A national postal operator is tendering for tape-guided carts that move parcels between sorting halls. The carts roll on their own casters and need a drive unit underneath: two driven wheels that steer by their difference in speed, follow a magnetic tape both ways, and lift off the floor so that staff can push a stopped cart by hand.

The carts work 16 hours a day, with about 20 lifts, in dry, dusty halls at 5 to 40 °C. The operator's own workshops repair them with hand tools and buy spares on the open market. The carts come under EN ISO 3691-4; a power failure must not let the lift move. Drivers, battery and controller are in the cart.

The unit bolts under two rails, 200 mm apart, whose underside is 204 mm above the floor. Four M8 bolts sit 127 mm either side of the centreline, level with the turning centre and 92 mm behind it. A 180 x 17 mm tape sensor goes at each end, 20 to 30 mm above the floor.

The maker has CNC milling and turning, laser, press brake and welding, with suppliers for castings, extrusions, mouldings, gears, grinding, hardening and coating.

| Need | Target |
|---|---|
| Drive power | 2 x 200 W, 24 V |
| Top speed | at least 0.7 m/s |
| Loaded cart | 300 kg, 3 % ramp, starting at 0.3 m/s² |
| Cart weight taken at ride height | about 67 kg |
| Floor following | 8 mm down, 12 mm up |
| Height difference between wheels | at least 12 mm |
| Swivel | at least 90° each way |
| Raised wheels | 8 mm clear, within 2.5 s |
| Ground clearance | at least 20 mm |
| Turning circle | at most 420 mm |
| Above rails' underside | at most 80 mm |
| Behind turning centre | at most 300 mm |
| Mass | at most 32 kg |
| Volume; works cost | 300 a year; €1,900 |

**Design reasoning**

**What the wheels must push**

I take rolling resistance as 3 % of the cart's weight: 300 x 9.81 x 0.03 = 88 N. The ramp asks for another 88 N and the start for 300 x 0.3 = 90 N, so the pair must pull about 266 N.

A 200 W motor at 3000 rpm gives 0.64 N m. Through 30:1 it turns a 150 mm wheel at 100 rpm, which is 0.79 m/s. With a fifth lost in the gears, each wheel gets about 15 N m, or 200 N at the tread. The pair pulls 400 N, and 800 N at a short peak of twice the torque.

Grip has to match. The cart gives up 66 kg, about 650 N, and some 21 kg of unit hangs below the spring, about 210 N. At a friction of 0.5 the 860 N on the floor holds 430 N. The peak therefore only spins the wheels, but the structure must bear it.

**Motors that leave the middle free**

The obvious layout puts each gear motor in line with its wheel. The swivel bearing fills 24 mm each side of the centre, the gear motor is 124 mm long and the wheel 38 mm wide: 186 mm. In a 420 mm circle the corner of a 150 mm wheel may stand at 196 mm. The 10 mm left holds no proper wheel bearings, so the gearhead's shaft would carry the wheel.

I lay the motors across the unit instead, one ahead of the axle and one behind, facing opposite ways, 76.5 mm from the axle. A 20:1 gearhead drives a 14-tooth sprocket, and an 06B chain takes it to 21 teeth on the axle. The chain pulls 15 N m / 32 mm = 470 N. The small sprocket runs in two 6805 bearings of its own, and the gearhead's shaft only plugs in. Each axle has two 6204 bearings. All of these are sealed, for the dust.

The left half is the right half turned 180° about the centre. One set of wall plates serves both sides, at 600 a year, which is the first choice made by the cost aim.

**One column for swivel, springing and lift**

Sprung arms under a slewing ring would need two springs and a lift that reaches both. A single 35 mm column, whose hardening isn't in the model yet, can turn and slide in one sleeve, with one spring and one lift. The sleeve's two lined bushes have their middles 59 mm apart. With the column fully out, the 800 N peak at the floor loads the lower bush with 800 x 183.5 / 59 = 2.5 kN, or 4.7 MPa on 35 x 15 mm.

The spring cannot stand on the column: at 117 mm fitted length it breaks the 80 mm height limit by itself. It goes inside, in a bore 110 mm deep. At 34.1 N/mm it gives 341 N fully out, 648 N at ride height and 1,125 N on the upper stop. From ride height the column moves 9 mm out and 14 mm in.

The box rocks on a 16 mm pin through the column's foot, 3° each way. Over a 292 mm track that is 15 mm between the wheels. The column's tapered toe then lies against a window in the bottom plate.

Off the floor, a free box could tip to that stop and leave the lower tyre under 3 mm. Two levelling springs of 42 N/mm therefore stand between the motor plates and the column's foot, 32 mm below the pin. They turn the box back with 2 x 42 x 32² = 86,000 N mm per radian, or 1.5 N m per degree, of which their preload takes 0.1. Against them stand the pin's friction, 210 N x 0.15 x 8 mm = 0.25 N m, and the pull of the cable loop, which I put at 5 N on 80 mm = 0.4 N m. Springs of unequal length would also tip the box, by about 1° for each millimetre, so the two are measured and paired to 0.2 mm: 42 x 0.2 x 32 = 0.27 N m. Together that leaves the box 0.92 / 1.4 = 0.7° out of level. On the floor, at 3°, the springs shift only 14 N from one wheel to the other.

**Lifting in 80 mm of height**

An upright screw lift fails on room, since the lift's gear motor is 186 mm long. I lay it flat between the rails and let it turn a crank of 10 mm throw, whose roller lifts a collar on the column. Half a turn raises the box 20 mm. At both ends the load passes through the crank's axis, and a power-off brake is to hold it anywhere between. With the crank down, the roller also keeps the column from dropping out.

The hardest point is near 110°. Spring and box together press with about 1,007 N at a lever of 9.4 mm: 9.5 N m. The roller pushes about 35 mm off the column's axis, which loads each bush with about 600 N; at a friction of 0.08 that adds a tenth. The gearhead is rated 10 N m, and the driver's current limit lets 15 N m through.

Twenty lifts a day do not justify a brushless motor, so the cost aim gives the lift a brushed 60 W one. The wheels, at 16 hours a day, get brushless motors.

**Plates, bent sheet and bar**

The box's plates fill about 2.2 dm³. That is 6 kg in aluminium 6061 and 17 kg in steel, and the extra 11 kg would break the mass limit. A casting would need a pattern and still have its bearing seats bored. Milled plates, dowelled where bearings must line up, need only drilling jigs at 300 a year.

The head is two bent pieces of 5 mm S355. The mounting plate's floor hangs 26 mm below its wings, because the 70 mm gearhead on a flat plate would leave too little of the 80 mm for cover and screws. Laser and press brake make both pieces without dies of their own, the third choice that serves cost. The column, collar, axles, sleeve and crank are C45 bar; all but the sleeve are ground where they run or seat a bearing.

The wheels carry cast polyurethane tyres. The sensor brackets are stainless 304, which does not disturb the magnetic reading.

**Cables across the swivel**

Slip rings would have to sit where the spring is. The swivel needs only part of a turn, so three 6.5 mm drag-chain cables cross in a slack loop, clamped on the box and on the head. A rib on the sleeve meets a polyurethane buffer at 110° each way, before the loop is stretched.

**Building and repairing it**

The cross plates are pinned to the column and the motor plates screwed to them, over the levelling springs, which these screws draw down their last 3 mm. Each chain drive is built on the bench and slides onto two dowels. Bottom and top plates close the box; then come gear motors, sensors and the head, which is lowered over the column. Collar, spring and cover follow, and the cover's foot screws draw the spring down its last 10 mm.

A wheel comes off with six M6 screws. A gear motor comes out at the box's open end with four bolts, after the sensor bracket, its post and the opposite wheel, which covers the way for the key; the chain drive stays closed. Chains are tightened from below. Bearings, chain, column spring and screws are catalogue sizes, and any spring maker can wind the levelling springs, which are changed as a pair.

**Check against the brief**

- **Power and speed:** met, 2 x 200 W at 24 V and 0.79 m/s.
- **Cart on the ramp:** met for torque, 400 N against 266 N. Grip is to be tested: with the column fully out the wheels press with only 550 N, which at 0.5 holds 275 N.
- **Cart weight taken:** met, 66 kg at ride height.
- **Floor following and wheel difference:** met, 9 mm down, 14 mm up, and 15 mm.
- **Swivel:** met, 110°.
- **Raised wheels:** met, 11 mm clear in 1.8 s with the box level, and 11 - 160 x sin 0.7° = 9.0 mm at the lower tyre's edge with the box 0.7° out. The cable loop's pull is an estimate; it would have to reach 11 N to tip the box 1°, which still leaves 8.2 mm.
- **Ground clearance and sensor height:** met, 25 mm for both.
- **Turning circle:** met, 378 mm over the sensor screws.
- **Height above the rails' underside:** met, 70 mm over the cover's screws.
- **Reach behind the centre:** met, 261 mm.
- **Rails and bolts:** met. The M8 slots lie 127 mm either side, at 0 and 92 mm behind; the wings' top is at 213 - 9 = 204 mm at ride height, and the cover is 186 mm wide between the rails.
- **Mass:** 28 kg by estimate, to be weighed.
- **Lift without power:** not shown yet. The load has next to no lever at the dead centres; between them the brake has to hold 9.5 / 180 = 0.05 N m at the motor, and its maker must state its holding torque.
- **EN ISO 3691-4:** missed, for the cart has no holding brake. The rest of the standard is to be tested on a complete cart.
- **Workshop repair:** to be tested on a complete cart. The chain's supplier finishes both sprockets to special sizes, so the workshops need a drawing to order them by.
- **Duty, dust and 5 to 40 °C:** to be tested. The box is open at its ends and the column has no seal; the sleeve needs a wiper first.
- **Cost:** not costed; it must be worked out against the €1,900 before release. The equal halves, the bent head and the brushed lift motor serve it.

Some weak spots stay open, the missing brake above all. Friction takes the lift to about 10.5 N m, just over its gearhead's rating, for part of each stroke: the maker must allow this for 20 lifts a day, and the driver's 15 N m in a jam, or a stronger gearhead goes in. At the peak a drive gearhead gives 20 N m against a rating of 16, so the drivers' limit must come down from 22 A to 17 A, which gives 15.5 N m. The wheels have no holding brake, so a cart could roll off down the ramp when power fails or the drive wheels are raised. Before release it needs a brake on its casters that shuts in both cases and that staff must hold off by hand while they push. Its holding force, at least the ramp's 88 N, its place on the casters and its hand release have to be worked out with the cart; the model does not have this brake. Wheels at full speed against each other would swing the box at about 300°/s, too fast for the buffers. The cart's controller must therefore keep their speeds within 0.3 m/s of each other: 0.3 / 0.292 = 1 rad/s, or about 60°/s, which brings the buffers a twenty-fifth of the energy. In each direction of travel one chain pulls over its tensioning shoe, whose wear has to be tested over the 16-hour day. The root of the mounting plate's nose bears an estimated 125 MPa at the rated pull and twice that at the peak, and needs a fatigue sum for pulls both ways, then a load test.

design.py (build123d, millimetres) builds the pieces and their assembly, and ends with product, the parts list, where each made piece names the folder of its shop programs. Its other words: bodies: what moves as one, the first standing still; joins: how the copies of a body hold; joints: a tree, each at 0 in the pose drawn; stops: copies that meet at the end of a range; couples: gears, screws, belts and cables; followers: pushed along until they touch; springs: their two ends; cables: drawn only; order: each copy with the way it comes from, and how far; show: about six seconds of the product at work; stands: false if it is held, hung or bolted down; mounted: what a wall, door or bench holds; part_of: the larger machine; yearly: how many are made in a year; spec: the ratings, loads, sizes and flows of such a product; drives: what moves each axis; tools: tool points with their payload; unit: two parts of one bought reducer or screw. Part 1 of 3:

FILE: design.py
"""Differential AGV drive unit, 2 x 200 W: two chain-driven wheels in a plate box that swivels, rocks and slides
on a sprung column, and a crank that lifts it off the floor. x is travel, y the axle, z up; the right wheel is at -y."""
from collections import namedtuple
from math import acos, asin, atan2, cos, degrees, hypot, pi, radians, sin, sqrt, tan

from build123d import *


Round = namedtuple("Round", "d long")
Sink = namedtuple("Sink", "d deep")
Ring = namedtuple("Ring", "bore outside width")
Bearing = namedtuple("Bearing", "bore outside width inner_ring")
Key = namedtuple("Key", "square long in_shaft in_hub")
LockNut = namedtuple("LockNut", "thread outside thick slot_w slot_deep")
Bush = namedtuple("Bush", "outside long flange thick")
Clip = namedtuple("Clip", "groove outside thick")
Seat = namedtuple("Seat", "d thick")
Port = namedtuple("Port", "d z turn")

# ---- Fasteners and fits
PITCH = {3: 0.5, 4: 0.7, 5: 0.8, 6: 1, 8: 1.25}
CLEAR = {3: 3.4, 4: 4.5, 5: 5.5, 6: 6.6, 8: 9}
SINK = {4: Sink(7.5, 4.4), 5: Sink(9.5, 5.4), 6: Sink(11, 6.5)}  # counterbores for ISO 4762
THREAD_DEEP = {3: 7, 4: 10, 5: 13, 6: 14, 8: 16}
CAP_HEAD = {3: (5.5, 2.5), 4: (7, 3), 5: (8.5, 4), 6: (10, 5), 8: (13, 6)}  # ISO 4762: head, key
NUT = {3: (5.5, 2.4), 4: (7, 3.2), 6: (10, 5.2), 8: (13, 4), 12: (14, 3)}  # across flats, thick
CONE_HEAD, BUTTON_HEAD = {3: 6.72, 6: 13.44}, {3: 5.7, 4: 7.6}  # ISO 10642 and ISO 7380
WASHER_6, WIDE_WASHER = Ring(6.4, 12, 1.6), Ring(8.4, 20, 1.5)
DOWEL_D, DOWEL_L, DOWEL_DEEP = 5, 16, 9  # ISO 2338
DRILL_POINT, LEAD_IN = 140, 0.5
SLIP, PRESS = 0.04, 0.02  # on the diameter
BUSH_OVER, SEAT_OVER = 0.04, 0.01  # a bush is sold so much over its size, and a k5 seat is ground so much over

# ---- Wheel
WHEEL_D, WHEEL_W, TYRE_EDGE_R = 150, 38, 5
WHEEL_OUT_Y = 165
AXLE_Z = WHEEL_D / 2
CORE_D, RIM_BORE = 120, 106
RIM_GROOVE_D, RIM_GROOVES = 116, ((8, 13), (25, 30))  # they hold the tyre sideways, and a knurl holds it against turning
WEB_T, WEB_DEEP, WEB_R = 10, 10, 2
WEB_Y = WHEEL_OUT_Y - WEB_DEEP - WEB_T
WHEEL_PCD, WHEEL_SCREWS = 65, 6
SPIGOT_D, SPIGOT_PROUD, SPIGOT_EDGE = 44, 3, 1.5

# ---- Box: the right half; the left half is the same, turned about the column
PLATE_T, BOTTOM_Z, TOP_Z = 10, 25, 147
WALL_LOW, WALL_HIGH = BOTTOM_Z + PLATE_T - AXLE_Z, TOP_Z - PLATE_T - AXLE_Z  # from the axle
BOX_Y, WAIST_X, COLUMN_HOLE = 115, 62, 78
ARM_X, ARM_Y = 134, 58
BOTTOM_ARM_X, BOTTOM_ARM_R = 134, 14
INSIDE_R, CORNER_R = 5.5, 1
SIDE_T, SIDE_BACK, SIDE_FRONT, SIDE_R = 8, -48, 120, 5
SIDE_PLAY, RELIEF_D = 0.2, 4.5  # drilled corners where the side plate is let into the top plate
SIDE_Y = BOX_Y - SIDE_T
SIDE_TOP_X, SIDE_LOW_X = (-20, 35.5, 91), (-15, 44, 103)
SIDE_WALL_SCREWS = [(103, 40), (112.5, 0), (-30, 0)]  # from the axle
KEY_NOTCH_X, KEY_NOTCH_W = -37, 12  # a key passes the side plate here to the other gear motor's inner bolts
WALL_BACK = -35
BEARING_PLATE_T, HUB_WINDOW = 16, 33
MOTOR_PLATE_T, BOSS_WINDOW = 15, 34.5
WALL_DOWEL, WALL_DOWEL_X, WALL_DOWEL_Z = Round(6, 40), (5, 88), 46  # the bearing plate slides onto these two, and the trunk cables lie on them
CROSS_X, CROSS_T = 21, 12
CROSS_SCREW_Z, CROSS_DOWEL_Z = (-30, 39), 25  # from the axle
FRONT_GAP, REAR_GAP, GAP_FLOOR = 23, 35, 16  # room for the sleeve, whose rib stops on the front plate
BUFFER_H, BUFFER_T = 40, 5  # let into that plate where the rib meets it
BEARING_SCREW_X, BEARING_SCREW_Y = (-7, 77), 96.5
MOTOR_SCREW_Y, CROSS_SCREW_Y = 63, 43
BEARING_LOW_SCREW_X, MOTOR_LOW_SCREW_X = (-27, 90), (33, 90)  # clear of the bearings' seats
CROSS_LOW_SCREW_Y, BOTTOM_DOWEL_Y = 28, 14  # the front cross plate alone locates the bottom plate
CHAIN_GUARD_Y, CHAIN_GUARD_Z, GUARD_SCREW_Z = (60, 105), (-38, 18), (-20, 8)  # heights from the axle

# ---- Trunk cables from the box to the head: right motor, left motor, signals
TRUNK_D, TRUNK_BEND, TRUNK_X = 6.5, 20, (-50, -56.5, -63)
TRUNK_CROSS_X = 50  # two cables cross the box here
WALL_NOTCH_X, WALL_NOTCH_DEEP, WALL_NOTCH_R = (39, 67), 14, 8.5  # and pass the right motor plate here
RECESS_X, RECESS_Y = -43, (-54, -24)  # all three rise through the top plate's rear edge
LEDGE_X, LEDGE_Y = -76, 24  # and lie on this ledge
CLAMP_Y, CLAMP_W, CLAMP_T, CLAMP_SPAN = -19, 9, 0.8, 28
CLAMP_H = 6  # inside: lower than the cables, so that it squeezes their jackets
GUIDE_R, GUIDE_ARC, GUIDE_H, GUIDE_IN = 45, (80, 185), 5, 8  # the rail that they roll round
HEAD_CLAMP_AT, HEAD_CLAMP_TURN = (-96, 98), 22

# ---- Axle and chain
BEARING_6204, BEARING_6805 = Bearing(20, 47, 14, 28.6), Bearing(25, 37, 7, 28.8)
AXLE_D, BEARING_SEAT, BEARING_W = BEARING_6204.bore, BEARING_6204.outside, BEARING_6204.width
BEARING_LIP, AXLE_NECK = 41, 26
FLANGE_D, FLANGE_T = 80, 10
AXLE_END_Y, AXLE_SEAT_Y = 50, 62
AXLE_NUT, AXLE_PITCH = LockNut(17, 28, 7.6, 4, 2), 1  # GUK, with a nylon insert
WHEEL_HUB, HUB_SHOULDER = Round(34, 20), Seat(28, 1)
HUB_FLOAT = 0.5  # the motor's sprocket has this much end play between the two plates
CHAIN_PITCH, CHAIN_ROLLER, CHAIN_INSIDE = 9.525, 6.35, 5.72  # ISO 606, 06B-1
CHAIN_PLATE, CHAIN_PIN, CHAIN_W = (8.2, 1.3), 3.3, 13.5
WHEEL_TEETH, MOTOR_TEETH, TOOTH_W, TOOTH_PROUD = 21, 14, 5.3, 1.8
UPPER_RUN, MOTOR_WRAP, SHOE_RUN, WHEEL_WRAP = 8, 7, 3, 12  # of the 34 links; one lies on the shoe, with a run on each side of it
CHAIN_Y = 82
SHOE_X, SHOE_W, SHOE_T, SHOE_R, SHOE_SLOPE = 54, 24, 22, 20, 30  # its screw raises it by 12, which takes up 1.9 % of wear
SHOE_PLAY, SHOE_GROOVE_TOP, SHOE_GROOVE_R = 0.1, -2, 8.5
AXLE_KEY, DRIVE_KEY, LIFT_KEY = Key(6, 18, 3.5, 2.8), Key(5, 25, 3, 2.3), Key(4, 25, 2.5, 1.8)  # DIN 6885 A
OUTER_BEARING_Y = SIDE_Y - BEARING_W
WHEEL_HUB_Y = OUTER_BEARING_Y - WHEEL_HUB.long
INNER_BEARING_Y = WHEEL_HUB_Y - BEARING_W
AXLE_KEY_Y = WHEEL_HUB_Y + WHEEL_HUB.long / 2
MOTOR_PLATE_OUT, BEARING_PLATE_IN = ARM_Y + MOTOR_PLATE_T, SIDE_Y - BEARING_PLATE_T
HUB_FACE = (BEARING_PLATE_IN - MOTOR_PLATE_OUT - HUB_FLOAT) / 2

# ---- Drive gear motor: 80 frame, lengths back from the gearhead's face
DRIVE_SQ, DRIVE_PCD, DRIVE_NOTCH = 80, 94, 14
DRIVE_X, DRIVE_RISE = 76.5, 1  # from the axle
DRIVE_OFFSET, DRIVE_RATIO = 13, 20  # the shaft lies above the motor's axis; 30:1 with the chain
DRIVE_GEAR, DRIVE_FLANGE, DRIVE_FRONT = 42, 53, 58
DRIVE_STACK, DRIVE_L = 91, 124
DRIVE_CAP, DRIVE_CAP_SCREW = 48, 15.5
DRIVE_SHAFT, DRIVE_BOSS = Round(15, 38), Round(34, 2)
DRIVE_KEY_Z = 23
DRIVE_ROTOR, DRIVE_ROOM, DRIVE_SLOTS = 40, 66, 9
TERMINAL_X, TERMINAL_L = (-15, 18), 35
TERMINAL_H, TERMINAL_LOW = 11, 5
BEARING_6001, BEARING_608 = Bearing(12, 28, 8, 17.1), Bearing(8, 22, 7, 12.5)
PINION_BORE, PINION_TIGHT, PINION_Z = 6, 0.01, (-37, -25)  # the bore is honed so much under its seat
DRIVE_PINION, LIFT_PINION = 10, 19
SHAFT_AT = (DRIVE_X, DRIVE_RISE + DRIVE_OFFSET)

# ---- Tape sensors
POST_X, POST_Y, POST_TOP = (124, 147), 31, 88
POST_TOP_SCREWS = [(132, -23), (141, 0), (132, 23)]
POST_LOW_SCREWS = [(135, -18), (135, 18)]
THIN_T, THIN_R, BEND_RELIEF = 2, 2, 2
BRACKET_X, BRACKET_Y, CHEEK_Z = 166, 34, 60
BRACKET_SLOT = 7  # the bracket is pushed back until the sensor bears on the post
GUARD_Y, GUARD_TOP = 90, 70
SENSOR_L, SENSOR_T, SENSOR_H = 180, 17, 22
SENSOR_EAR_T, SENSOR_EAR_H = 4, 43
SENSOR_SCREW_Y, SENSOR_SCREW_Z = 77, 61
JUNCTION_X, JUNCTION_Z, JUNCTION_T = (104, 120), (94, 136.5), 16
JUNCTION_SCREW_X, JUNCTION_SCREW_Z, JUNCTION_GRIP = 108, (99, 119), 10.5
POWER_PLUG, HALL_PLUG, SENSOR_PLUG = Port(12, 128, 45), Port(8, 112, 45), Port(6, 100, 90)  # none fits another's socket
PLUG_IN, PLUG_WALL, PLUG_ELBOW, PLUG_KEY = 8, 1.5, 8, (2, 1)

# ---- Column; heights from the floor
COLUMN_D, COLUMN_TOP = 35, 240
COLUMN_LOW, FOOT_W, FOOT_TOP, FOOT_R = 27, 25.5, 93, 1
PIVOT_D, PIVOT_L, PIVOT_BUSH = 16, 63, Bush(20, 12, 24, 2)
PIVOT_BORE = 16.05  # E7: pressing closes it to 16.02, which leaves the pin 0.06
E_CLIP, CLIP_PLAY = Clip(12, 23, 1.3), 0.3  # DIN 6799
ROCK, ROCK_WINDOW = 3, 39.1  # degrees each way: then the column's tapered toe lies against this window in the bottom plate
COLLAR_D, COLLAR_Z, COLLAR_T = 80, 224, 8
KM6, COLUMN_PITCH, COLUMN_THREAD_L = LockNut(30, 45, 7, 5, 2), 1.5, 11
SPRING_D, SPRING_WIRE = 20, (4.5, 3.2)  # ISO 10243
SPRING_COILS, SPRING_FITTED = 23, 117  # 127 free: 340 N as it stands, 650 N at ride height (9 up), 1025 N lifted, 1125 N on the upper stop
WELL_D, THRUST = 21.1, Ring(12, 21, 5)  # F12-21M
UPPER_SEAT, UPPER_PILOT_HOLE = Seat(26, 5), 5
LOWER_SEAT, LOWER_PILOT_L = Seat(20.8, 11), 2  # it is guided in the well
SEAT_GUIDE = Round(9.6, 12)  # inside the spring
LEVEL_D, LEVEL_WIRE, LEVEL_COILS, LEVEL_FITTED = 12, (2.5, 2.5), 13, 46  # 49 free, 42 N/mm: one on each side holds the raised box level, and the two are paired to 0.2 of free length
LEVEL_SEAT_Y, LEVEL_Z, LEVEL_HOLE = 14, -31.75, 12.5  # its seat in the column's foot; the height is from the axle

# ---- Head: the part that is bolted to the cart
SWIVEL_POSE, SWIVEL = 3, 110
SHEET_T, SHEET_R = 5, 5
SHEET_CORNER, NOSE_CORNER = 5, 3
NOSE_ROOT = 10  # where the floor's nose takes the wheels' pull
FLOOR_Z, WING_Z, COVER_Z = 187, 213, 273  # upper faces
PLATE_BACK, PLATE_FRONT, CHANNEL_Y, FLOOR_NOSE_R = -110, -10, 55, 40
WING_FRONT, WING_Y, WING_IN = 18, 140, 92
MOUNT_X, MOUNT_Y, MOUNT_SLOT = (-92, 0), 127, (18, 9)
COVER_BACK, COVER_Y, FOOT_Y, COVER_NOSE_R = -82, 64, 93, 41
FOOT_SCREW_X, FOOT_SCREW_Y = (-74, -19), 82
BLOCK_SCREW_X, BLOCK_SCREW_Y = -67, 27.5
BLOCK_SHIM = Ring(8.1, 14, 0.5)  # DIN 988, chosen to suit the bent cover's height
GAUGE_HOLE_X, GAUGE_HOLE_D = -35, 10  # a depth gauge through it reads the ride height off the collar; shims on the wings correct it
LOOP_X, LOOP_Y = 10, 10
LOOP_WIRE, LOOP_SPAN, LOOP_H, LOOP_R = 3, 12.5, 6.5, 4.5
LOOP_IN, LOOP_HOLE = 4.5, 3.1
SLEEVE_D, SLEEVE_LOW, SLEEVE_TOP = 48, 117, 191
SLEEVE_SPIGOT, FLOOR_HOLE = 46, 46.3
SLEEVE_FLANGE, SLEEVE_PCD = Seat(76, 7), 60
GUIDE_BUSH, GUIDE_BORE = Round(39, 15), 35.05  # one at each end of the sleeve; the bore is that after pressing
SLEEVE_LIP = 37  # the room between the bushes is packed with grease
RIB_R, RIB_ROOT, RIB_TOP = 34, 8.5, 163
SOCKET_X, SOCKET_Y, SOCKET_Z = -130, (107, 90, 73), 197
SOCKET_D, SOCKET_NOSE, SOCKET_FLANGE, SOCKET_TAIL = 12, 12, Seat(14, 2), 6  # M12
SOCKET_SPAN, SOCKET_LOW = (65, 115), 186

# ---- Lift
LIFT_Z, LIFT_FACE_X = 226, -75
THROW, OVERTRAVEL, LIFT_RATIO = 10, 3, 180
LIFT_SQ, LIFT_PCD, LIFT_OFFSET = 70, 82, 15
LIFT_GEAR, LIFT_FLANGE, LIFT_CAN = 38, 45, 119  # back from the gearhead's face, like the next three
LIFT_BELL, LIFT_L, BRUSH_AT = 145, 186, 133
BRUSH_CAP_D = 14
BRAKE_SCREW_ANGLES, BRAKE_SCREW_AT, BELL_NOTCH = (33, 153, 273), 148.5, (10, 3, 1.5)  # degrees from the top; the notch's width, length and depth
BELL_SPIGOT = Ring(58, 65.9, 7)
LIFT_SHAFT, LIFT_KEY_Z = Round(10, 30), 16
CAN_WALL, ARMATURE_D = 3, 46
BLOCK_T, BLOCK_Y, SWITCH_NOTCH, SWITCH_NOTCH_R = 32, (-50, 36), 13, 6.5
BLOCK_LIP, BEARING_6807 = Seat(43, 2), Bearing(35, 47, 7, 39)
BLOCK_TOE_X, BLOCK_TOE_H = -26, 14  # the toe is bolted to the sleeve's flange, so that block and cover share the wheels' pull with the floor
TOE_SCREW_X, TOE_SCREW_Y = -31.5, 7
CRANK_BACK, CRANK_FRONT = 1, 33.5  # from the gearhead's face
CRANK_HUB_D, CRANK_COLLAR = 32, Seat(38, 3)
ROLLER_D, ROLLER_W, ROLLER_SIDE = 16, 11, 0.6  # CF6
ROLLER_STUD, STUD_PLAIN = Round(6, 16), 8
SWITCH_D, SWITCH_L, SWITCH_FACE = 8, 22, 21.5  # set 1 from the head of the crank's screw
HANK_AT, HANK_WAIST = (-183, -57, 233), 6
HANK_LEAN, HANK_UPPER_LEAN = 20, 38
HANK_UPPER, HANK_LOWER = (13, 29), (16, 33)  # its loops: radius, and distance from the tie
TIE_ROUND, TIE_BAND = (17, 11), (3.6, 1)
CRANK_BEARING_Z = (CRANK_BACK, BLOCK_T - BLOCK_LIP.thick - BEARING_6807.width)
FLAG_Z = (sum(CRANK_BEARING_Z) + BEARING_6807.width) / 2
SPRING_TOP = COVER_Z - SHEET_T - UPPER_SEAT.thick
SPRING_LOW = SPRING_TOP - SPRING_FITTED
WELL_Z = SPRING_LOW - LOWER_SEAT.thick - THRUST.width

UP, DOWN = (Align.CENTER, Align.CENTER, Align.MIN), (Align.CENTER, Align.CENTER, Align.MAX)
CUT = Mode.SUBTRACT


def both(points):
    """Points or corners of the right half, and those of the left."""
    return [*points, *((-x, -y, *rest) for x, y, *rest in points)]


def mirrored(corners):
    """Corners on the -y side, and back along the +y side."""
    return [*corners, *((x, -y, r) for x, y, r in reversed(corners))]


def square_bolts(pcd, x=0, y=0):
    half = pcd / 2 * cos(radians(45))
    return [(x + i * half, y + j * half) for i, j in ((1, 1), (-1, 1), (-1, -1), (1, -1))]


def wall_outline(back=WALL_BACK, low=WALL_LOW, high=WALL_HIGH, r=CORNER_R):
    return [(back, low, r), (SIDE_FRONT, low, r), (SIDE_FRONT, high, CORNER_R), (back, high, CORNER_R)]


def motor_outline():
    *corners, top_back = wall_outline()
    (back, front), floor = WALL_NOTCH_X, WALL_HIGH - WALL_NOTCH_DEEP
    return [*corners, (front, WALL_HIGH, CORNER_R), (front, floor, WALL_NOTCH_R), (back, floor, WALL_NOTCH_R), (back, WALL_HIGH, CORNER_R), top_back]


def cross_outline(gap):
    side = [(ARM_Y, WALL_LOW, CORNER_R), (ARM_Y, WALL_HIGH, CORNER_R), (gap, WALL_HIGH, CORNER_R), (gap, GAP_FLOOR, INSIDE_R)]
    return [*side, *((-x, y, r) for x, y, r in reversed(side))]


def key_notch(z):
    high, low = z + KEY_NOTCH_W / 2, z - KEY_NOTCH_W / 2
    return [(SIDE_BACK, high, CORNER_R), (KEY_NOTCH_X, high, INSIDE_R), (KEY_NOTCH_X, low, INSIDE_R), (SIDE_BACK, low, CORNER_R)]


def pitch_radius(teeth):
    return CHAIN_PITCH / 2 / sin(pi / teeth)


def on_guide(angle, along, z):
    """A point of the cables' rail: so far on along the tangent at that angle."""
    return Vector(GUIDE_R, along, z).rotate(Axis.Z, angle)


# ---- Outlines (x, y, corner radius; counter-clockwise) and hole patterns
NOTCH = [(SIDE_BACK - SIDE_PLAY, -SIDE_Y), (SIDE_FRONT + SIDE_PLAY, -SIDE_Y)]
DRIVE_BOLTS, LIFT_BOLTS = square_bolts(DRIVE_PCD, DRIVE_X, DRIVE_RISE), square_bolts(LIFT_PCD, -LIFT_OFFSET)
RECESS = [(-WAIST_X, LEDGE_Y, INSIDE_R), (LEDGE_X, LEDGE_Y, INSIDE_R), (LEDGE_X, RECESS_Y[1], CORNER_R),
          (RECESS_X, RECESS_Y[1], INSIDE_R), (RECESS_X, RECESS_Y[0], INSIDE_R), (-WAIST_X, RECESS_Y[0], CORNER_R)]
TOP_OUTLINE = [*both([(-WAIST_X, -BOX_Y, CORNER_R), (NOTCH[0][0], -BOX_Y, 0), (*NOTCH[0], 0), (*NOTCH[1], 0), (NOTCH[1][0], -BOX_Y, 0),
                      (ARM_X, -BOX_Y, CORNER_R), (ARM_X, -ARM_Y, CORNER_R), (WAIST_X, -ARM_Y, INSIDE_R)]), *RECESS]
BOTTOM_OUTLINE = both([(SIDE_BACK, -SIDE_Y, CORNER_R), (BOTTOM_ARM_X, -SIDE_Y, BOTTOM_ARM_R), (BOTTOM_ARM_X, -POST_Y, INSIDE_R),
                       (POST_X[1], -POST_Y, CORNER_R), (POST_X[1], POST_Y, CORNER_R), (-SIDE_BACK, POST_Y, INSIDE_R)])
SIDE_OUTLINE = [*wall_outline(SIDE_BACK, WALL_LOW - PLATE_T, WALL_HIGH + PLATE_T, SIDE_R), *(corner for _, z in DRIVE_BOLTS[1:3] for corner in key_notch(z))]
POST_OUTLINE = mirrored([(POST_X[0], -POST_Y, CORNER_R), (POST_X[1], -POST_Y, CORNER_R)])
BLOCK_LOW, BLOCK_HIGH = FLOOR_Z - LIFT_Z, COVER_Z - SHEET_T - BLOCK_SHIM.width - LIFT_Z
BLOCK_OUTLINE = [(BLOCK_Y[0], BLOCK_LOW, CORNER_R), (BLOCK_Y[1], BLOCK_LOW, CORNER_R), (BLOCK_Y[1], BLOCK_HIGH, CORNER_R), (BLOCK_Y[0], BLOCK_HIGH, CORNER_R),
                 (BLOCK_Y[0], SWITCH_NOTCH, CORNER_R), (-BLOCK_Y[1], SWITCH_NOTCH, SWITCH_NOTCH_R), (-BLOCK_Y[1], -SWITCH_NOTCH, SWITCH_NOTCH_R), (BLOCK_Y[0], -SWITCH_NOTCH, CORNER_R)]
MOUNT_PLAN = mirrored([(PLATE_BACK, -WING_Y, SHEET_CORNER), (WING_FRONT, -WING_Y, SHEET_CORNER), (WING_FRONT, -WING_IN, NOSE_CORNER), (PLATE_FRONT, -WING_IN, NOSE_CORNER),
                       (PLATE_FRONT, -FLOOR_NOSE_R, NOSE_ROOT), (FLOOR_NOSE_R, -FLOOR_NOSE_R, FLOOR_NOSE_R)])
COVER_PLAN = mirrored([(COVER_BACK, -FOOT_Y, SHEET_CORNER), (PLATE_FRONT, -FOOT_Y, SHEET_CORNER), (PLATE_FRONT, -COVER_NOSE_R, NOSE_CORNER), (COVER_NOSE_R, -COVER_NOSE_R, COVER_NOSE_R)])

TOP_SCREWS = both([*((x, -BEARING_SCREW_Y) for x in BEARING_SCREW_X), *((x, -y) for y in (MOTOR_SCREW_Y, CROSS_SCREW_Y) for x in (CROSS_X, -CROSS_X))])
BOTTOM_SCREWS = both([*((x, -BEARING_SCREW_Y) for x in BEARING_LOW_SCREW_X), *((x, -MOTOR_SCREW_Y) for x in MOTOR_LOW_SCREW_X), *((x, -CROSS_LOW_SCREW_Y) for x in (CROSS_X, -CROSS_X))])
BOTTOM_DOWELS = [(CROSS_X, s * BOTTOM_DOWEL_Y) for s in (-1, 1)]
WALL_DOWELS = [(x, WALL_DOWEL_Z) for x in WALL_DOWEL_X]
TENSION_SCREWS = both([(SHOE_X, -CHAIN_Y)])
SHOE_GROOVE = [(SHOE_X + i * (SHOE_W / 2 + SHOE_PLAY), z, SHOE_GROOVE_R) for i, z in ((-1, WALL_LOW - 12), (1, WALL_LOW - 12), (1, SHOE_GROOVE_TOP), (-1, SHOE_GROOVE_TOP))]
SHOE_GROOVE_DEEP = MOTOR_PLATE_OUT + SHOE_T + 2 * SHOE_PLAY - BEARING_PLATE_IN
SIDE_EDGE_SCREWS = [*((x, WALL_HIGH + PLATE_T / 2) for x in SIDE_TOP_X), *((x, WALL_LOW - PLATE_T / 2) for x in SIDE_LOW_X)]
CROSS_SCREWS = [(x, z) for x in (CROSS_X, -CROSS_X) for z in CROSS_SCREW_Z]
CROSS_DOWELS = [(x, CROSS_DOWEL_Z) for x in (CROSS_X, -CROSS_X)]
JUNCTION_SCREWS = [(JUNCTION_SCREW_X, z - AXLE_Z) for z in JUNCTION_SCREW_Z]
SLEEVE_SCREWS, TOE_SCREWS = square_bolts(SLEEVE_PCD), [(TOE_SCREW_X, s * TOE_SCREW_Y) for s in (-1, 1)]
WHEEL_HOLES = [(WHEEL_PCD / 2 * sin(2 * pi * k / WHEEL_SCREWS), WHEEL_PCD / 2 * cos(2 * pi * k / WHEEL_SCREWS)) for k in range(WHEEL_SCREWS)]
MOUNT_SLOTS = [(x, s * MOUNT_Y) for x in MOUNT_X for s in (-1, 1)]
FOOT_SCREWS = [(x, s * FOOT_SCREW_Y) for x in FOOT_SCREW_X for s in (-1, 1)]
BLOCK_SCREWS = [(BLOCK_SCREW_X, s * BLOCK_SCREW_Y) for s in (-1, 1)]
LOOP_HOLES = [(LOOP_X + i * LOOP_SPAN / 2, j * LOOP_Y) for i in (-1, 1) for j in (-1, 1)]
SOCKET_SCREWS = [(x, y) for x, y in FOOT_SCREWS if y > 0]
BOX_CLAMP, HEAD_CLAMP = Pos(TRUNK_X[1], CLAMP_Y), Pos(*HEAD_CLAMP_AT) * Rot(0, 0, HEAD_CLAMP_TURN + 90)
CLAMP_HOLES = both([(CLAMP_SPAN / 2, 0)])
BOX_CLAMP_SCREWS, HEAD_CLAMP_SCREWS = ([tuple((place * Pos(*p)).position)[:2] for p in CLAMP_HOLES] for place in (BOX_CLAMP, HEAD_CLAMP))
GUIDE_LEGS = [tuple(on_guide(angle, s * LOOP_R, 0))[:2] for angle, s in zip(GUIDE_ARC, (-1, 1))]
GUARD_SCREWS = [(-ARM_Y - MOTOR_PLATE_T / 2, z) for z in GUARD_SCREW_Z]  # y, and the height from the axle
CHAIN_GUARD = [(-CHAIN_GUARD_Y[i], CHAIN_GUARD_Z[j], THIN_R) for i, j in ((1, 0), (0, 0), (0, 1), (1, 1))]

# ---- Holes in the plates' edges: (mouth, way in, "thread", "dowel" or "stud", size)
X, Y, Z = Vector(1, 0, 0), Vector(0, 1, 0), Vector(0, 0, 1)
TOP_EDGE_HOLES = [((s * x, -s * SIDE_Y, PLATE_T / 2), Y * s, "thread", 4) for s in (1, -1) for x in SIDE_TOP_X]
BOTTOM_EDGE_HOLES = [((s * x, -s * SIDE_Y, PLATE_T / 2), Y * s, "thread", 4) for s in (1, -1) for x in SIDE_LOW_X]
BEARING_LINE, MOTOR_LINE = BEARING_SCREW_Y - BEARING_PLATE_IN, MOTOR_SCREW_Y - ARM_Y
BEARING_EDGE_HOLES = [*(((x, WALL_HIGH, BEARING_LINE), -Y, "thread", 5) for x in BEARING_SCREW_X), *(((x, WALL_LOW, BEARING_LINE), Y, "thread", 5) for x in BEARING_LOW_SCREW_X)]
MOTOR_EDGE_HOLES = [*(((x, WALL_HIGH, MOTOR_LINE), -Y, "thread", 5) for x in (CROSS_X, -CROSS_X)), *(((x, WALL_LOW, MOTOR_LINE), Y, "thread", 5) for x in MOTOR_LOW_SCREW_X),
                    *(((SIDE_FRONT, z, -y - ARM_Y), -X, "thread", 4) for y, z in GUARD_SCREWS)]
CROSS_EDGE_HOLES = [hole for s in (1, -1) for hole in (
    ((s * CROSS_SCREW_Y, WALL_HIGH, CROSS_T / 2), -Y, "thread", 5), ((s * CROSS_LOW_SCREW_Y, WALL_LOW, CROSS_T / 2), Y, "thread", 5),
    *(((s * ARM_Y, z, CROSS_T / 2), X * -s, "thread", 6) for z in CROSS_SCREW_Z), ((s * ARM_Y, CROSS_DOWEL_Z, CROSS_T / 2), X * -s, "dowel", DOWEL_D - PRESS))]
FRONT_EDGE_HOLES = [*CROSS_EDGE_HOLES, *(((y, WALL_LOW, CROSS_T / 2), Y, "dowel", DOWEL_D + SLIP) for _, y in BOTTOM_DOWELS)]
BLOCK_EDGE_HOLES = [hole for x, y in BLOCK_SCREWS for hole in (((y, BLOCK_HIGH, x - LIFT_FACE_X), -Y, "thread", 8), ((y, BLOCK_LOW, x - LIFT_FACE_X), Y, "thread", 6))]
BLOCK_REACH, BLOCK_TOE_TOP = BLOCK_TOE_X - LIFT_FACE_X, BLOCK_LOW + BLOCK_TOE_H
TOE_HOLES = [(y, BLOCK_LOW, x - LIFT_FACE_X) for x, y in TOE_SCREWS]


# ---- Features that many pieces share
def outline(corners):
    """A polygon with a radius at each corner."""
    edges, ends = [], []
    for before, (x, y, r), after in zip([corners[-1], *corners], corners, [*corners[1:], corners[0]]):
        p = Vector(x, y)
        a, b = (Vector(*before[:2]) - p).normalized(), (Vector(*after[:2]) - p).normalized()
        reach = r / tan(radians(a.get_angle(b)) / 2) if r else 0
        ends.append((p + a * reach, p + b * reach))
        if r:
            edges.append(Edge.make_tangent_arc(ends[-1][0], -a, ends[-1][1]))
    edges += [Edge.make_line(p, q) for (_, p), (q, _) in zip(ends, [*ends[1:], ends[0]]) if (p - q).length > 1e-6]
    return Face(Wire(edges))


def plate(corners, thickness):
    extrude(outline(corners), thickness, dir=Z)


def turned(profile, mode=Mode.ADD):
    """Revolves (diameter, z) or (diameter, z, corner radius) about z."""
    revolve(Plane.XZ * outline([(d / 2, z, r[0] if r else 0) for d, z, *r in profile]), Axis.Z, mode=mode)


def finished_deep(kind, d):
    """How deep the tap or reamer goes in a blind hole; a stud's hole is reamed first and tapped beyond."""
    return THREAD_DEEP[d] if kind == "thread" else DOWEL_DEEP if kind == "dowel" else ROLLER_STUD.long + 2 * PITCH[d]


def drill_deep(kind, d):
    """How deep the drill's full diameter goes before them."""
    return finished_deep(kind, d) + (1 if kind == "dowel" else 3 * PITCH[d])


def drill_size(kind, d):
    return round(d - 0.2 if kind == "dowel" else d - PITCH[d], 1)


def blind_holes(holes):
    for mouth, way, kind, d in holes:
        core, full, deep = drill_size(kind, d), finished_deep(kind, d), drill_deep(kind, d)
        steps = [(0, 0), (d, 0), (d, full), (core, full), (core, deep), (0, deep + core / 2 / tan(radians(DRILL_POINT / 2)))]
        add(Plane(mouth, z_dir=way) * Solid.revolve(Plane.XZ * outline([(across / 2, z, 0) for across, z in steps]), 360, Axis.Z), mode=CUT)


def holes(points, d, low=None, high=None):
    """Plain holes along z: through all, or from low to high."""
    low, high = -400 if low is None else low, 400 if high is None else high
    with Locations(*((x, y, low) for x, y in points)):
        Cylinder(d / 2, high - low, align=UP, mode=CUT)


def sunk_holes(points, d, face, way=1):
    """Counterbored for ISO 4762 in the face at that height, which looks up (1) or down (-1)."""
    holes(points, CLEAR[d])
    holes(points, SINK[d].d, *sorted((face, face - way * SINK[d].deep)))


def lead_in(d, face, way=1, at=(0, 0)):
    with Locations(Location((*at, face), (0 if way > 0 else 180, 0, 0))):
        Cone(d / 2 - LEAD_IN, d / 2 + LEAD_IN, 2 * LEAD_IN, align=DOWN, mode=CUT)


def disc(d, low, high, at=(0, 0), mode=Mode.ADD):
    with Locations((*at, low)):
        Cylinder(d / 2, high - low, align=UP, mode=mode)


def block(xs, ys, zs, mode=Mode.ADD):
    with Locations((sum(xs) / 2, sum(ys) / 2, sum(zs) / 2)):
        Box(*(abs(b - a) for a, b in (xs, ys, zs)), mode=mode)


def slot(length, width, place, deep, mode=CUT):
    """A round-ended slot along the x of the plane given, as deep along its z."""
    extrude(place * outline(mirrored([(-length / 2, -width / 2, width / 2), (length / 2, -width / 2, width / 2)])), deep, dir=place.z_dir, mode=mode)


def hexagon(flats, low, high, mode=Mode.ADD):
    r = flats / 2 / cos(radians(30))
    extrude(Pos(0, 0, low) * outline([(r * cos(k * pi / 3), r * sin(k * pi / 3), 0) for k in range(6)]), high - low, dir=Z, mode=mode)


def rounded_square(size, r):
    return mirrored([(-size / 2, -size / 2, r), (size / 2, -size / 2, r)])


def prism(corners, low, high, mode=Mode.ADD):
    extrude(Pos(0, 0, low) * outline(corners), high - low, dir=Z, mode=mode)


def key_seat(key, shaft_d, z, x=0):
    slot(key.long, key.square, Plane((x, shaft_d / 2 - key.in_shaft, z), x_dir=Z, z_dir=Y), key.square)


def keyed_bore(key, shaft_d):
    holes([(0, 0)], shaft_d)
    block((-key.square / 2, key.square / 2), (0, shaft_d / 2 + key.in_hub), (-100, 100), CUT)


def hat(inner, top, brim, reach):
    """Section of a channel with two brims: inside half width, upper face of its middle, upper face of its brims, half width in all."""
    small, large = SHEET_R, SHEET_R + SHEET_T
    upper, lower = (inner + SHEET_T, inner) if top > brim else (inner, inner + SHEET_T)
    r1, r2 = (large, small) if top > brim else (small, large)
    side = [(upper, top, r1), (upper, brim, r2), (reach, brim, 0), (reach, brim - SHEET_T, 0), (lower, brim - SHEET_T, r1), (lower, top - SHEET_T, r2)]
    return Plane.YZ * outline([*side, *((-y, z, r) for y, z, r in reversed(side))])


# ---- The box's plates
def make_top_plate():
    with BuildPart() as top:
        plate(TOP_OUTLINE, PLATE_T)
        holes(both(NOTCH), RELIEF_D)
        holes([(0, 0)], COLUMN_HOLE)
        holes(BOX_CLAMP_SCREWS, 3)
        holes(GUIDE_LEGS, LOOP_HOLE)
        sunk_holes(TOP_SCREWS, 5, PLATE_T)
        blind_holes(TOP_EDGE_HOLES)
    return top.part


def make_bottom_plate():
    with BuildPart() as bottom:
        plate(BOTTOM_OUTLINE, PLATE_T)
        holes([(0, 0)], ROCK_WINDOW)
        sunk_holes([*BOTTOM_SCREWS, *both(POST_LOW_SCREWS)], 5, 0, -1)
        sunk_holes(TENSION_SCREWS, 6, PLATE_T)  # the head stands in it, and the key comes from below
        holes(BOTTOM_DOWELS, DOWEL_D - PRESS)
        blind_holes(BOTTOM_EDGE_HOLES)
    return bottom.part


def make_side_plate():
    """Its origin is on the axle, like that of the next two; z points outward."""
    with BuildPart() as side:
        plate(SIDE_OUTLINE, SIDE_T)
        holes([(0, 0)], BEARING_LIP)
        sunk_holes([*SIDE_EDGE_SCREWS, *SIDE_WALL_SCREWS], 4, SIDE_T)
    return side.part


def make_bearing_plate():
    with BuildPart() as wall:
        plate(wall_outline(), BEARING_PLATE_T)
        holes([(0, 0)], BEARING_LIP)
        holes([(0, 0)], BEARING_SEAT, BEARING_PLATE_T - BEARING_W)  # H7, for the located bearing
        lead_in(BEARING_SEAT, BEARING_PLATE_T)
        holes([SHAFT_AT], HUB_WINDOW)
        holes([SHAFT_AT], BEARING_6805.outside, 0, BEARING_6805.width)  # H7
        lead_in(BEARING_6805.outside, 0, -1, SHAFT_AT)
        prism(SHOE_GROOVE, 0, SHOE_GROOVE_DEEP, CUT)
        holes(WALL_DOWELS, WALL_DOWEL.d + SLIP)
        holes(SIDE_WALL_SCREWS, 4)
        blind_holes(BEARING_EDGE_HOLES)
    return wall.part


def make_motor_plate():
    with BuildPart() as wall:
        plate(motor_outline(), MOTOR_PLATE_T)
        holes([(0, 0)], BEARING_SEAT)  # H7, for the floating bearing
        lead_in(BEARING_SEAT, MOTOR_PLATE_T)
        holes([SHAFT_AT], BOSS_WINDOW)  # clear of the gearhead's boss: the shaft centres it
        holes([SHAFT_AT], BEARING_6805.outside, MOTOR_PLATE_T - BEARING_6805.width)  # H7
        lead_in(BEARING_6805.outside, MOTOR_PLATE_T, at=SHAFT_AT)
        holes(DRIVE_BOLTS, 6)  # 80 frame, four M6 on 94
        sunk_holes(CROSS_SCREWS, 6, MOTOR_PLATE_T)
        holes(CROSS_DOWELS, DOWEL_D + SLIP)
        holes([(0, LEVEL_Z)], LEVEL_HOLE, 0, LEVEL_SEAT_Y + LEVEL_FITTED - ARM_Y)  # the levelling spring's other seat
        blind_holes([((*p, MOTOR_PLATE_T), -Z, "dowel", WALL_DOWEL.d - PRESS) for p in WALL_DOWELS])
        blind_holes([*(((*p, MOTOR_PLATE_T), -Z, "thread", 3) for p in JUNCTION_SCREWS), *MOTOR_EDGE_HOLES])
    return wall.part


def make_cross_plate(gap, edge_holes):
    """Its origin is on the rocking pivot; z points toward the column."""
    with BuildPart() as wall:
        plate(cross_outline(gap), CROSS_T)
        holes([(0, 0)], PIVOT_BUSH.outside)
        lead_in(PIVOT_BUSH.outside, CROSS_T)
        blind_holes(edge_holes)
    return wall.part


BUFFER_REBATE = [(i * REAR_GAP, z, INSIDE_R) for i, z in ((-1, GAP_FLOOR), (1, GAP_FLOOR), (1, WALL_HIGH + 12), (-1, WALL_HIGH + 12))]


def make_front_cross_plate():
    plain = make_cross_plate(FRONT_GAP, FRONT_EDGE_HOLES)
    with BuildPart() as wall:
        add(plain)
        prism(BUFFER_REBATE, CROSS_T - BUFFER_T, CROSS_T, CUT)
    return wall.part


def make_rear_cross_plate():
    return make_cross_plate(REAR_GAP, CROSS_EDGE_HOLES)


SHOE_PEAK = SHOE_R / cos(radians(SHOE_SLOPE))
SHOE_EAVES = SHOE_PEAK - SHOE_W / 2 * tan(radians(SHOE_SLOPE))
SHOE_OUTLINE = [(-SHOE_W / 2, 0, CORNER_R), (SHOE_W / 2, 0, CORNER_R), (SHOE_W / 2, SHOE_EAVES, 3), (0, SHOE_PEAK, SHOE_R), (-SHOE_W / 2, SHOE_EAVES, 3)]
SHOE_HOLE = (0, 0, CHAIN_Y - MOTOR_PLATE_OUT - SHOE_PLAY)


def make_tension_shoe():
    """It slides in the bearing plate's groove, and the chain's lower strand runs over its crown, whose centre is its origin"""
    with BuildPart() as shoe:
        plate(SHOE_OUTLINE, SHOE_T)
        with Locations(Location(SHOE_HOLE, (-90, 0, 0))):
            Cylinder(6 / 2, SHOE_PEAK, align=UP, mode=CUT)
    return shoe.part


def make_cable_guide():
    """A wire rail on the top plate, which keeps the trunk cables from under the sleeve's flange"""
    with BuildPart() as guide:
        with BuildLine() as path:
            TangentArc(*(on_guide(angle, 0, GUIDE_H) for angle in GUIDE_ARC), tangent=Y.rotate(Axis.Z, GUIDE_ARC[0]))
            for angle, leg in zip(GUIDE_ARC, GUIDE_LEGS):
                TangentArc((*leg, GUIDE_H - LOOP_R), on_guide(angle, 0, GUIDE_H), tangent=Z)
                Line((*leg, -GUIDE_IN), (*leg, GUIDE_H - LOOP_R))
        with BuildSketch(Plane.XY.offset(-GUIDE_IN)):
            with Locations(GUIDE_LEGS[0]):
                Circle(LOOP_WIRE / 2)
        sweep(path=Wire(path.edges()))
    return guide.part


def make_chain_guard():
    """It shuts the chain's room at the box's open end."""
    with BuildPart() as guard:
        plate(CHAIN_GUARD, THIN_T)
        holes(GUARD_SCREWS, CLEAR[4])
    return guard.part


POST_H = POST_TOP - BOTTOM_Z - PLATE_T


def make_sensor_post():
    with BuildPart() as post:
        plate(POST_OUTLINE, POST_H)
        blind_holes([*(((*p, POST_H), -Z, "thread", 5) for p in POST_TOP_SCREWS), *(((*p, 0), Z, "thread", 5) for p in POST_LOW_SCREWS)])
    return post.part


BRACKET_BEND = THIN_R + THIN_T
CHEEK_END, NECK_Y = BRACKET_X - BRACKET_BEND - BEND_RELIEF, BRACKET_Y - BRACKET_BEND - BEND_RELIEF
GUARD = mirrored([(BOTTOM_Z, -GUARD_Y, THIN_R), (GUARD_TOP, -GUARD_Y, THIN_R), (GUARD_TOP, -BRACKET_Y, THIN_R),
                  (POST_TOP - THIN_R - BEND_RELIEF, -BRACKET_Y, 0), (POST_TOP - THIN_R - BEND_RELIEF, -NECK_Y, 0), (POST_TOP - THIN_R, -NECK_Y, 0)])  # (z, y)


def make_sensor_bracket():
    """A top with two cheeks, and the guard that carries the tape sensor."""
    top, back, inner = POST_TOP + THIN_T, BRACKET_X - THIN_T, BRACKET_Y - THIN_T
    cheek = [(inner, POST_TOP, THIN_R), (inner, CHEEK_Z, 0), (BRACKET_Y, CHEEK_Z, 0), (BRACKET_Y, top, BRACKET_BEND)]
    neck = [(CHEEK_END, top, 0), (CHEEK_END, POST_TOP, 0), (back, POST_TOP, THIN_R), (back, POST_TOP - THIN_R, 0), (BRACKET_X, POST_TOP - THIN_R, 0), (BRACKET_X, top, BRACKET_BEND)]
    with BuildPart() as bracket:
        extrude(Plane.YZ.offset(POST_X[0]) * outline([*cheek, *((-y, z, r) for y, z, r in reversed(cheek))]), CHEEK_END - POST_X[0], dir=X)
        extrude(Plane.XZ * outline(neck), NECK_Y, both=True)
        extrude(Plane.YZ.offset(back) * outline([(y, z, r) for z, y, r in GUARD]), THIN_T, dir=X)
        for p in POST_TOP_SCREWS:
            slot(BRACKET_SLOT, CLEAR[5], Plane((*p, POST_TOP), x_dir=X, z_dir=Z), THIN_T)
        with Locations(*(Location((BRACKET_X, s * SENSOR_SCREW_Y, SENSOR_SCREW_Z), (0, 90, 0)) for s in (-1, 1))):
            Cylinder(CLEAR[4] / 2, 4 * THIN_T, mode=CUT)
    return bracket.part


# ---- Axle and wheel: z points outward, and for the axle it is the distance from the column
AXLE_OUT_Y, FLANGE_Y = WEB_Y + WEB_T + SPIGOT_PROUD, WEB_Y - FLANGE_T
AXLE_SHANK = [(AXLE_NUT.thread - 2, AXLE_END_Y), (AXLE_NUT.thread, AXLE_END_Y + 1), (AXLE_NUT.thread, AXLE_SEAT_Y), (AXLE_D - 1, AXLE_SEAT_Y), (AXLE_D, AXLE_SEAT_Y + LEAD_IN),
              (AXLE_D, SIDE_Y), (AXLE_NECK, SIDE_Y), (AXLE_NECK, FLANGE_Y, 3), (FLANGE_D - 1, FLANGE_Y), (FLANGE_D, FLANGE_Y + LEAD_IN)]
AXLE_HEAD = [(FLANGE_D, WEB_Y - LEAD_IN), (FLANGE_D - 1, WEB_Y), (SPIGOT_D - SLIP, WEB_Y), (SPIGOT_D - SLIP, AXLE_OUT_Y - SPIGOT_EDGE), (SPIGOT_D - SLIP - 2 * SPIGOT_EDGE, AXLE_OUT_Y)]


def make_axle():
    with BuildPart() as axle:
        turned([(0, AXLE_END_Y), *AXLE_SHANK, *AXLE_HEAD, (0, AXLE_OUT_Y)])  # seats 20 js6, clamped endwise by the nut
        key_seat(AXLE_KEY, AXLE_D, AXLE_KEY_Y)
        holes(WHEEL_HOLES, 6)
    return axle.part


def make_ring(bore, outside, length, edge=0):
    with BuildPart() as ring:
        disc(outside, 0, length)
        holes([(0, 0)], bore)
        if edge:
            chamfer(ring.edges().filter_by(GeomType.CIRCLE), edge)
    return ring.part


WEB_LOW, WEB_HIGH = WHEEL_W - WEB_DEEP - WEB_T, WHEEL_W - WEB_DEEP
RIM = [(CORE_D, 0), *(p for low, high in RIM_GROOVES for p in ((CORE_D, low), (RIM_GROOVE_D, low), (RIM_GROOVE_D, high), (CORE_D, high))), (CORE_D, WHEEL_W)]


def make_wheel_core():
    """z = 0 is the wheel's inner face."""
    with BuildPart() as core:
        turned([(SPIGOT_D, WEB_LOW + LEAD_IN), (SPIGOT_D + 1, WEB_LOW), (RIM_BORE, WEB_LOW, WEB_R), (RIM_BORE, 0), *RIM,
                (RIM_BORE, WHEEL_W), (RIM_BORE, WEB_HIGH, WEB_R), (SPIGOT_D + 1, WEB_HIGH), (SPIGOT_D, WEB_HIGH - LEAD_IN)])
        holes(WHEEL_HOLES, CLEAR[6])
    return core.part


def make_tyre():
    with BuildPart() as tyre:
        turned([(WHEEL_D, 0, TYRE_EDGE_R), (WHEEL_D, WHEEL_W, TYRE_EDGE_R), *reversed(RIM)])
    return tyre.part


# ---- Column: z is the height above the floor
JOURNAL_D, COLLAR_SEAT = COLUMN_D - SLIP, KM6.thread
TOE_TOP = BOTTOM_Z + PLATE_T
TOE_D = JOURNAL_D - 2 * (TOE_TOP - COLUMN_LOW - LEAD_IN) * tan(radians(ROCK))
COLUMN_PROFILE = [(TOE_D - 1, COLUMN_LOW), (TOE_D, COLUMN_LOW + LEAD_IN), (JOURNAL_D, TOE_TOP), (JOURNAL_D, COLLAR_Z - LEAD_IN), (JOURNAL_D - 1, COLLAR_Z),
                  (COLLAR_SEAT, COLLAR_Z, LEAD_IN), (COLLAR_SEAT, COLUMN_TOP - 1), (COLLAR_SEAT - 2, COLUMN_TOP)]


def make_column():
    with BuildPart() as column:
        turned([(0, COLUMN_LOW), *COLUMN_PROFILE, (WELL_D + 1, COLUMN_TOP), (WELL_D, COLUMN_TOP - LEAD_IN), (WELL_D, WELL_Z), (0, WELL_Z)])
        for s in (-1, 1):
            flat = [(s * FOOT_W / 2, 0, 0), (s * FOOT_W / 2, FOOT_TOP, FOOT_R), (s * COLUMN_D, FOOT_TOP, 0), (s * COLUMN_D, 0, 0)]
            extrude(Plane.XZ * outline(flat), COLUMN_D, both=True, mode=CUT)
        with Locations(*(Location((s * FOOT_W / 2, 0, AXLE_Z), (0, s * 90, 0)) for s in (-1, 1))):
            CounterSinkHole(PIVOT_D / 2, PIVOT_D / 2 + LEAD_IN, FOOT_W / 2, 90)
        with Locations(*(Location((0, s * LEVEL_SEAT_Y, AXLE_Z + LEVEL_Z), (-s * 90, 0, 0)) for s in (-1, 1))):
            Cylinder(LEVEL_HOLE / 2, COLUMN_D, align=UP, mode=CUT)
    return column.part


PIN_D, CLIP_AT, CLIP_GROOVE = PIVOT_D - SLIP, CROSS_X + CROSS_T / 2 + CLIP_PLAY, E_CLIP.thick + 0.05


def make_pivot_pin():
    end = [(PIN_D, CLIP_AT), (E_CLIP.groove, CLIP_AT), (E_CLIP.groove, CLIP_AT + CLIP_GROOVE), (PIN_D, CLIP_AT + CLIP_GROOVE), (PIN_D, PIVOT_L / 2 - LEAD_IN), (PIN_D - 1, PIVOT_L / 2), (0, PIVOT_L / 2)]
    with BuildPart() as pin:
        turned([*((d, -z) for d, z in reversed(end)), *end])
    return pin.part


COLLAR_BORE = COLLAR_SEAT + 0.1

def make_collar():
    with BuildPart() as collar:
        disc(COLLAR_D, 0, COLLAR_T)
        holes([(0, 0)], COLLAR_BORE)
        chamfer(collar.edges().filter_by(GeomType.CIRCLE), LEAD_IN)
    return collar.part


def seat_profile(across, thick, pilot_d, pilot_l):
    """From the guide's tip to the pilot's; the spring bears at z = 0."""
    guide, long = SEAT_GUIDE
    return [(guide - 2, long), (guide, long - 1), (guide, 0), (across, 0), (across, -thick), (pilot_d, -thick), (pilot_d, LEAD_IN - thick - pilot_l), (pilot_d - 1, -thick - pilot_l)]


UPPER_SEAT_PROFILE = seat_profile(*UPPER_SEAT, UPPER_PILOT_HOLE - 0.2, SHEET_T - 1)
LOWER_SEAT_PROFILE = seat_profile(*LOWER_SEAT, THRUST.bore - SLIP, LOWER_PILOT_L)


def make_seat(profile):
    with BuildPart() as seat:
        turned([(0, profile[0][1]), *profile, (0, profile[-1][1])])
    return seat.part


def make_upper_spring_seat():
    return make_seat(UPPER_SEAT_PROFILE)


def make_lower_spring_seat():
    return make_seat(LOWER_SEAT_PROFILE)


# ---- Head: z is the height above the floor
def make_mounting_plate():
    with BuildPart() as mount:
        extrude(hat(CHANNEL_Y, FLOOR_Z, WING_Z, WING_Y), -PLATE_BACK, both=True)
        prism(MOUNT_PLAN, 0, COVER_Z, Mode.INTERSECT)
        for x, y in MOUNT_SLOTS:  # for M8 into the cart's frame
            slot(*MOUNT_SLOT, Plane((x, y, 0), x_dir=Y, z_dir=Z), COVER_Z)
        holes([(0, 0)], FLOOR_HOLE)
        holes(SLEEVE_SCREWS, CLEAR[5])
        holes([*FOOT_SCREWS, *TOE_SCREWS], CLEAR[6])
        with Locations(*(Location((*p, FLOOR_Z - SHEET_T), (180, 0, 0)) for p in BLOCK_SCREWS)):  # flush, for the trunk cables pass under them
            CounterSinkHole(CLEAR[6] / 2, CONE_HEAD[6] / 2, 2 * SHEET_T, 90)
    return mount.part


def make_cover():
    with BuildPart() as cover:
        extrude(hat(COVER_Y - SHEET_T, COVER_Z, WING_Z + SHEET_T, FOOT_Y), -COVER_BACK, both=True)
        prism(COVER_PLAN, 0, COVER_Z, Mode.INTERSECT)
        holes(FOOT_SCREWS, CLEAR[6])
        holes(BLOCK_SCREWS, CLEAR[8])
        holes([(GAUGE_HOLE_X, 0)], GAUGE_HOLE_D)
        holes([(0, 0)], UPPER_PILOT_HOLE)
        holes(LOOP_HOLES, LOOP_HOLE)
    return cover.part


def make_tie_loop():
    with BuildPart() as loop:
        with BuildLine(Plane.XZ) as path:
            FilletPolyline((-LOOP_SPAN / 2, -LOOP_IN), (-LOOP_SPAN / 2, LOOP_H), (LOOP_SPAN / 2, LOOP_H), (LOOP_SPAN / 2, -LOOP_IN), radius=LOOP_R)
        with BuildSketch(Plane.XY.offset(-LOOP_IN)):
            with Locations((-LOOP_SPAN / 2, 0)):
                Circle(LOOP_WIRE / 2)
        sweep(path=path.line)
    return loop.part


SLEEVE_FACE = FLOOR_Z - SHEET_T
SLEEVE_NECK, BUSH_Z = SLEEVE_FACE - SLEEVE_FLANGE.thick, (SLEEVE_LOW, SLEEVE_TOP - GUIDE_BUSH.long)
RIB_FLANK = CROSS_X - CROSS_T / 2  # from the axis: at each end of the swivel one flank lies flat on a buffer of the front cross plate
RIB_START = sqrt((SLEEVE_D / 2 + RIB_ROOT) ** 2 - (RIB_FLANK + RIB_ROOT) ** 2)


def by_flank(out, along, side=1):
    """The point that lies so far off one flank of the rib, and so far along it."""
    p = Vector(RIB_FLANK + out, along).rotate(Axis.Z, SWIVEL)
    return p.X, side * p.Y


def rib_foot(r, side=1):
    """The point at that radius on the line from the axis to the centre of the rib's root."""
    return tuple(v * r / (SLEEVE_D / 2 + RIB_ROOT) for v in by_flank(RIB_ROOT, RIB_START, side))


def make_guide_sleeve():
    with BuildPart() as sleeve:
        turned([(0, SLEEVE_LOW), (SLEEVE_D, SLEEVE_LOW), (SLEEVE_D, SLEEVE_NECK), (SLEEVE_FLANGE.d, SLEEVE_NECK), (SLEEVE_FLANGE.d, SLEEVE_FACE), (SLEEVE_SPIGOT, SLEEVE_FACE),
                (SLEEVE_SPIGOT, SLEEVE_TOP - LEAD_IN), (SLEEVE_SPIGOT - 1, SLEEVE_TOP), (0, SLEEVE_TOP)])
        with BuildSketch(Plane.XY.offset(SLEEVE_LOW)):
            with BuildLine():
                for s in (1, -1):
                    crest, root, foot = by_flank(0, sqrt(RIB_R**2 - RIB_FLANK**2), s), by_flank(0, RIB_START, s), rib_foot(SLEEVE_D / 2, s)
                    RadiusArc((-RIB_R, 0), crest, s * RIB_R)
                    Line(crest, root)
                    RadiusArc(root, foot, -s * RIB_ROOT)
                    Line(foot, (0, 0))
            make_face()
        extrude(amount=RIB_TOP - SLEEVE_LOW, dir=Z)
        holes([(0, 0)], SLEEVE_LIP)
        for z in BUSH_Z:
            holes([(0, 0)], GUIDE_BUSH.d, z, z + GUIDE_BUSH.long)  # H7
        lead_in(GUIDE_BUSH.d, SLEEVE_TOP)
        lead_in(GUIDE_BUSH.d, SLEEVE_LOW, -1)
        holes(SLEEVE_SCREWS, 5, SLEEVE_NECK)
        holes(TOE_SCREWS, 6, SLEEVE_NECK)
    return sleeve.part


def make_lift_block():
    """Its origin is on the crank's axis, in the gearhead's face; z points toward the column."""
    with BuildPart() as lift_block:
        plate(BLOCK_OUTLINE, BLOCK_REACH)
        block(BLOCK_Y, (BLOCK_TOE_TOP, BLOCK_HIGH), (BLOCK_T, BLOCK_REACH), CUT)
        with Locations(*(Location(p, (-90, 0, 0)) for p in TOE_HOLES)):
            Cylinder(CLEAR[6] / 2, BLOCK_TOE_H, align=UP, mode=CUT)
        holes([(0, 0)], BLOCK_LIP.d)
        holes([(0, 0)], BEARING_6807.outside, 0, BLOCK_T - BLOCK_LIP.thick)  # H7, for both bearings
        lead_in(BEARING_6807.outside, 0, -1)
        blind_holes([*(((*p, 0), Z, "thread", 5) for p in LIFT_BOLTS), *BLOCK_EDGE_HOLES])  # 70 frame, four M5 on 82
        with Locations(Location((0, 0, FLAG_Z), (0, 90, 0))):
            Cylinder(SWITCH_D / 2, 2 * BLOCK_Y[1], mode=CUT)  # M8 x 1
    return lift_block.part


CRANK_SEAT, CRANK_SHOULDERS = BEARING_6807.bore + SEAT_OVER, (CRANK_BEARING_Z[0] + BEARING_6807.width, CRANK_BEARING_Z[1])
CRANK_GROOVE = (CRANK_SHOULDERS[0] + CRANK_COLLAR.thick, CRANK_SHOULDERS[1] - CRANK_COLLAR.thick)
CRANK_PROFILE = [(CRANK_SEAT - 1, CRANK_BACK), (CRANK_SEAT, CRANK_BACK + LEAD_IN), (CRANK_SEAT, CRANK_SHOULDERS[0]), (CRANK_COLLAR.d, CRANK_SHOULDERS[0]),
                 (CRANK_COLLAR.d, CRANK_SHOULDERS[1]), (CRANK_SEAT, CRANK_SHOULDERS[1]), (CRANK_SEAT, CRANK_FRONT - LEAD_IN), (CRANK_SEAT - 1, CRANK_FRONT)]
STUD_HOLE = ((THROW, 0, CRANK_FRONT), -Z, "stud", ROLLER_STUD.d)


def make_crank():
    """In the lift block's coordinates, with the keyway and its screw toward +y and the roller toward +x."""
    with BuildPart() as crank:
        turned([(0, CRANK_BACK), *CRANK_PROFILE, (0, CRANK_FRONT)])
        turned([(d, CRANK_GROOVE[k]) for d, k in ((CRANK_HUB_D, 0), (CRANK_COLLAR.d + 1, 0), (CRANK_COLLAR.d + 1, 1), (CRANK_HUB_D, 1))], CUT)
        keyed_bore(LIFT_KEY, LIFT_SHAFT.d)
        lead_in(LIFT_SHAFT.d, CRANK_BACK, -1)
        blind_holes([STUD_HOLE])
        with Locations(Location((0, 0, FLAG_Z), (-90, 0, 0))):
            Cylinder(4 / 2, CRANK_HUB_D, align=UP, mode=CUT)
    return crank.part


WING_LOW, SOCKET_HOLE = WING_Z - SHEET_T, SOCKET_D + 0.5
CLAMP_Z = WING_LOW - THIN_T
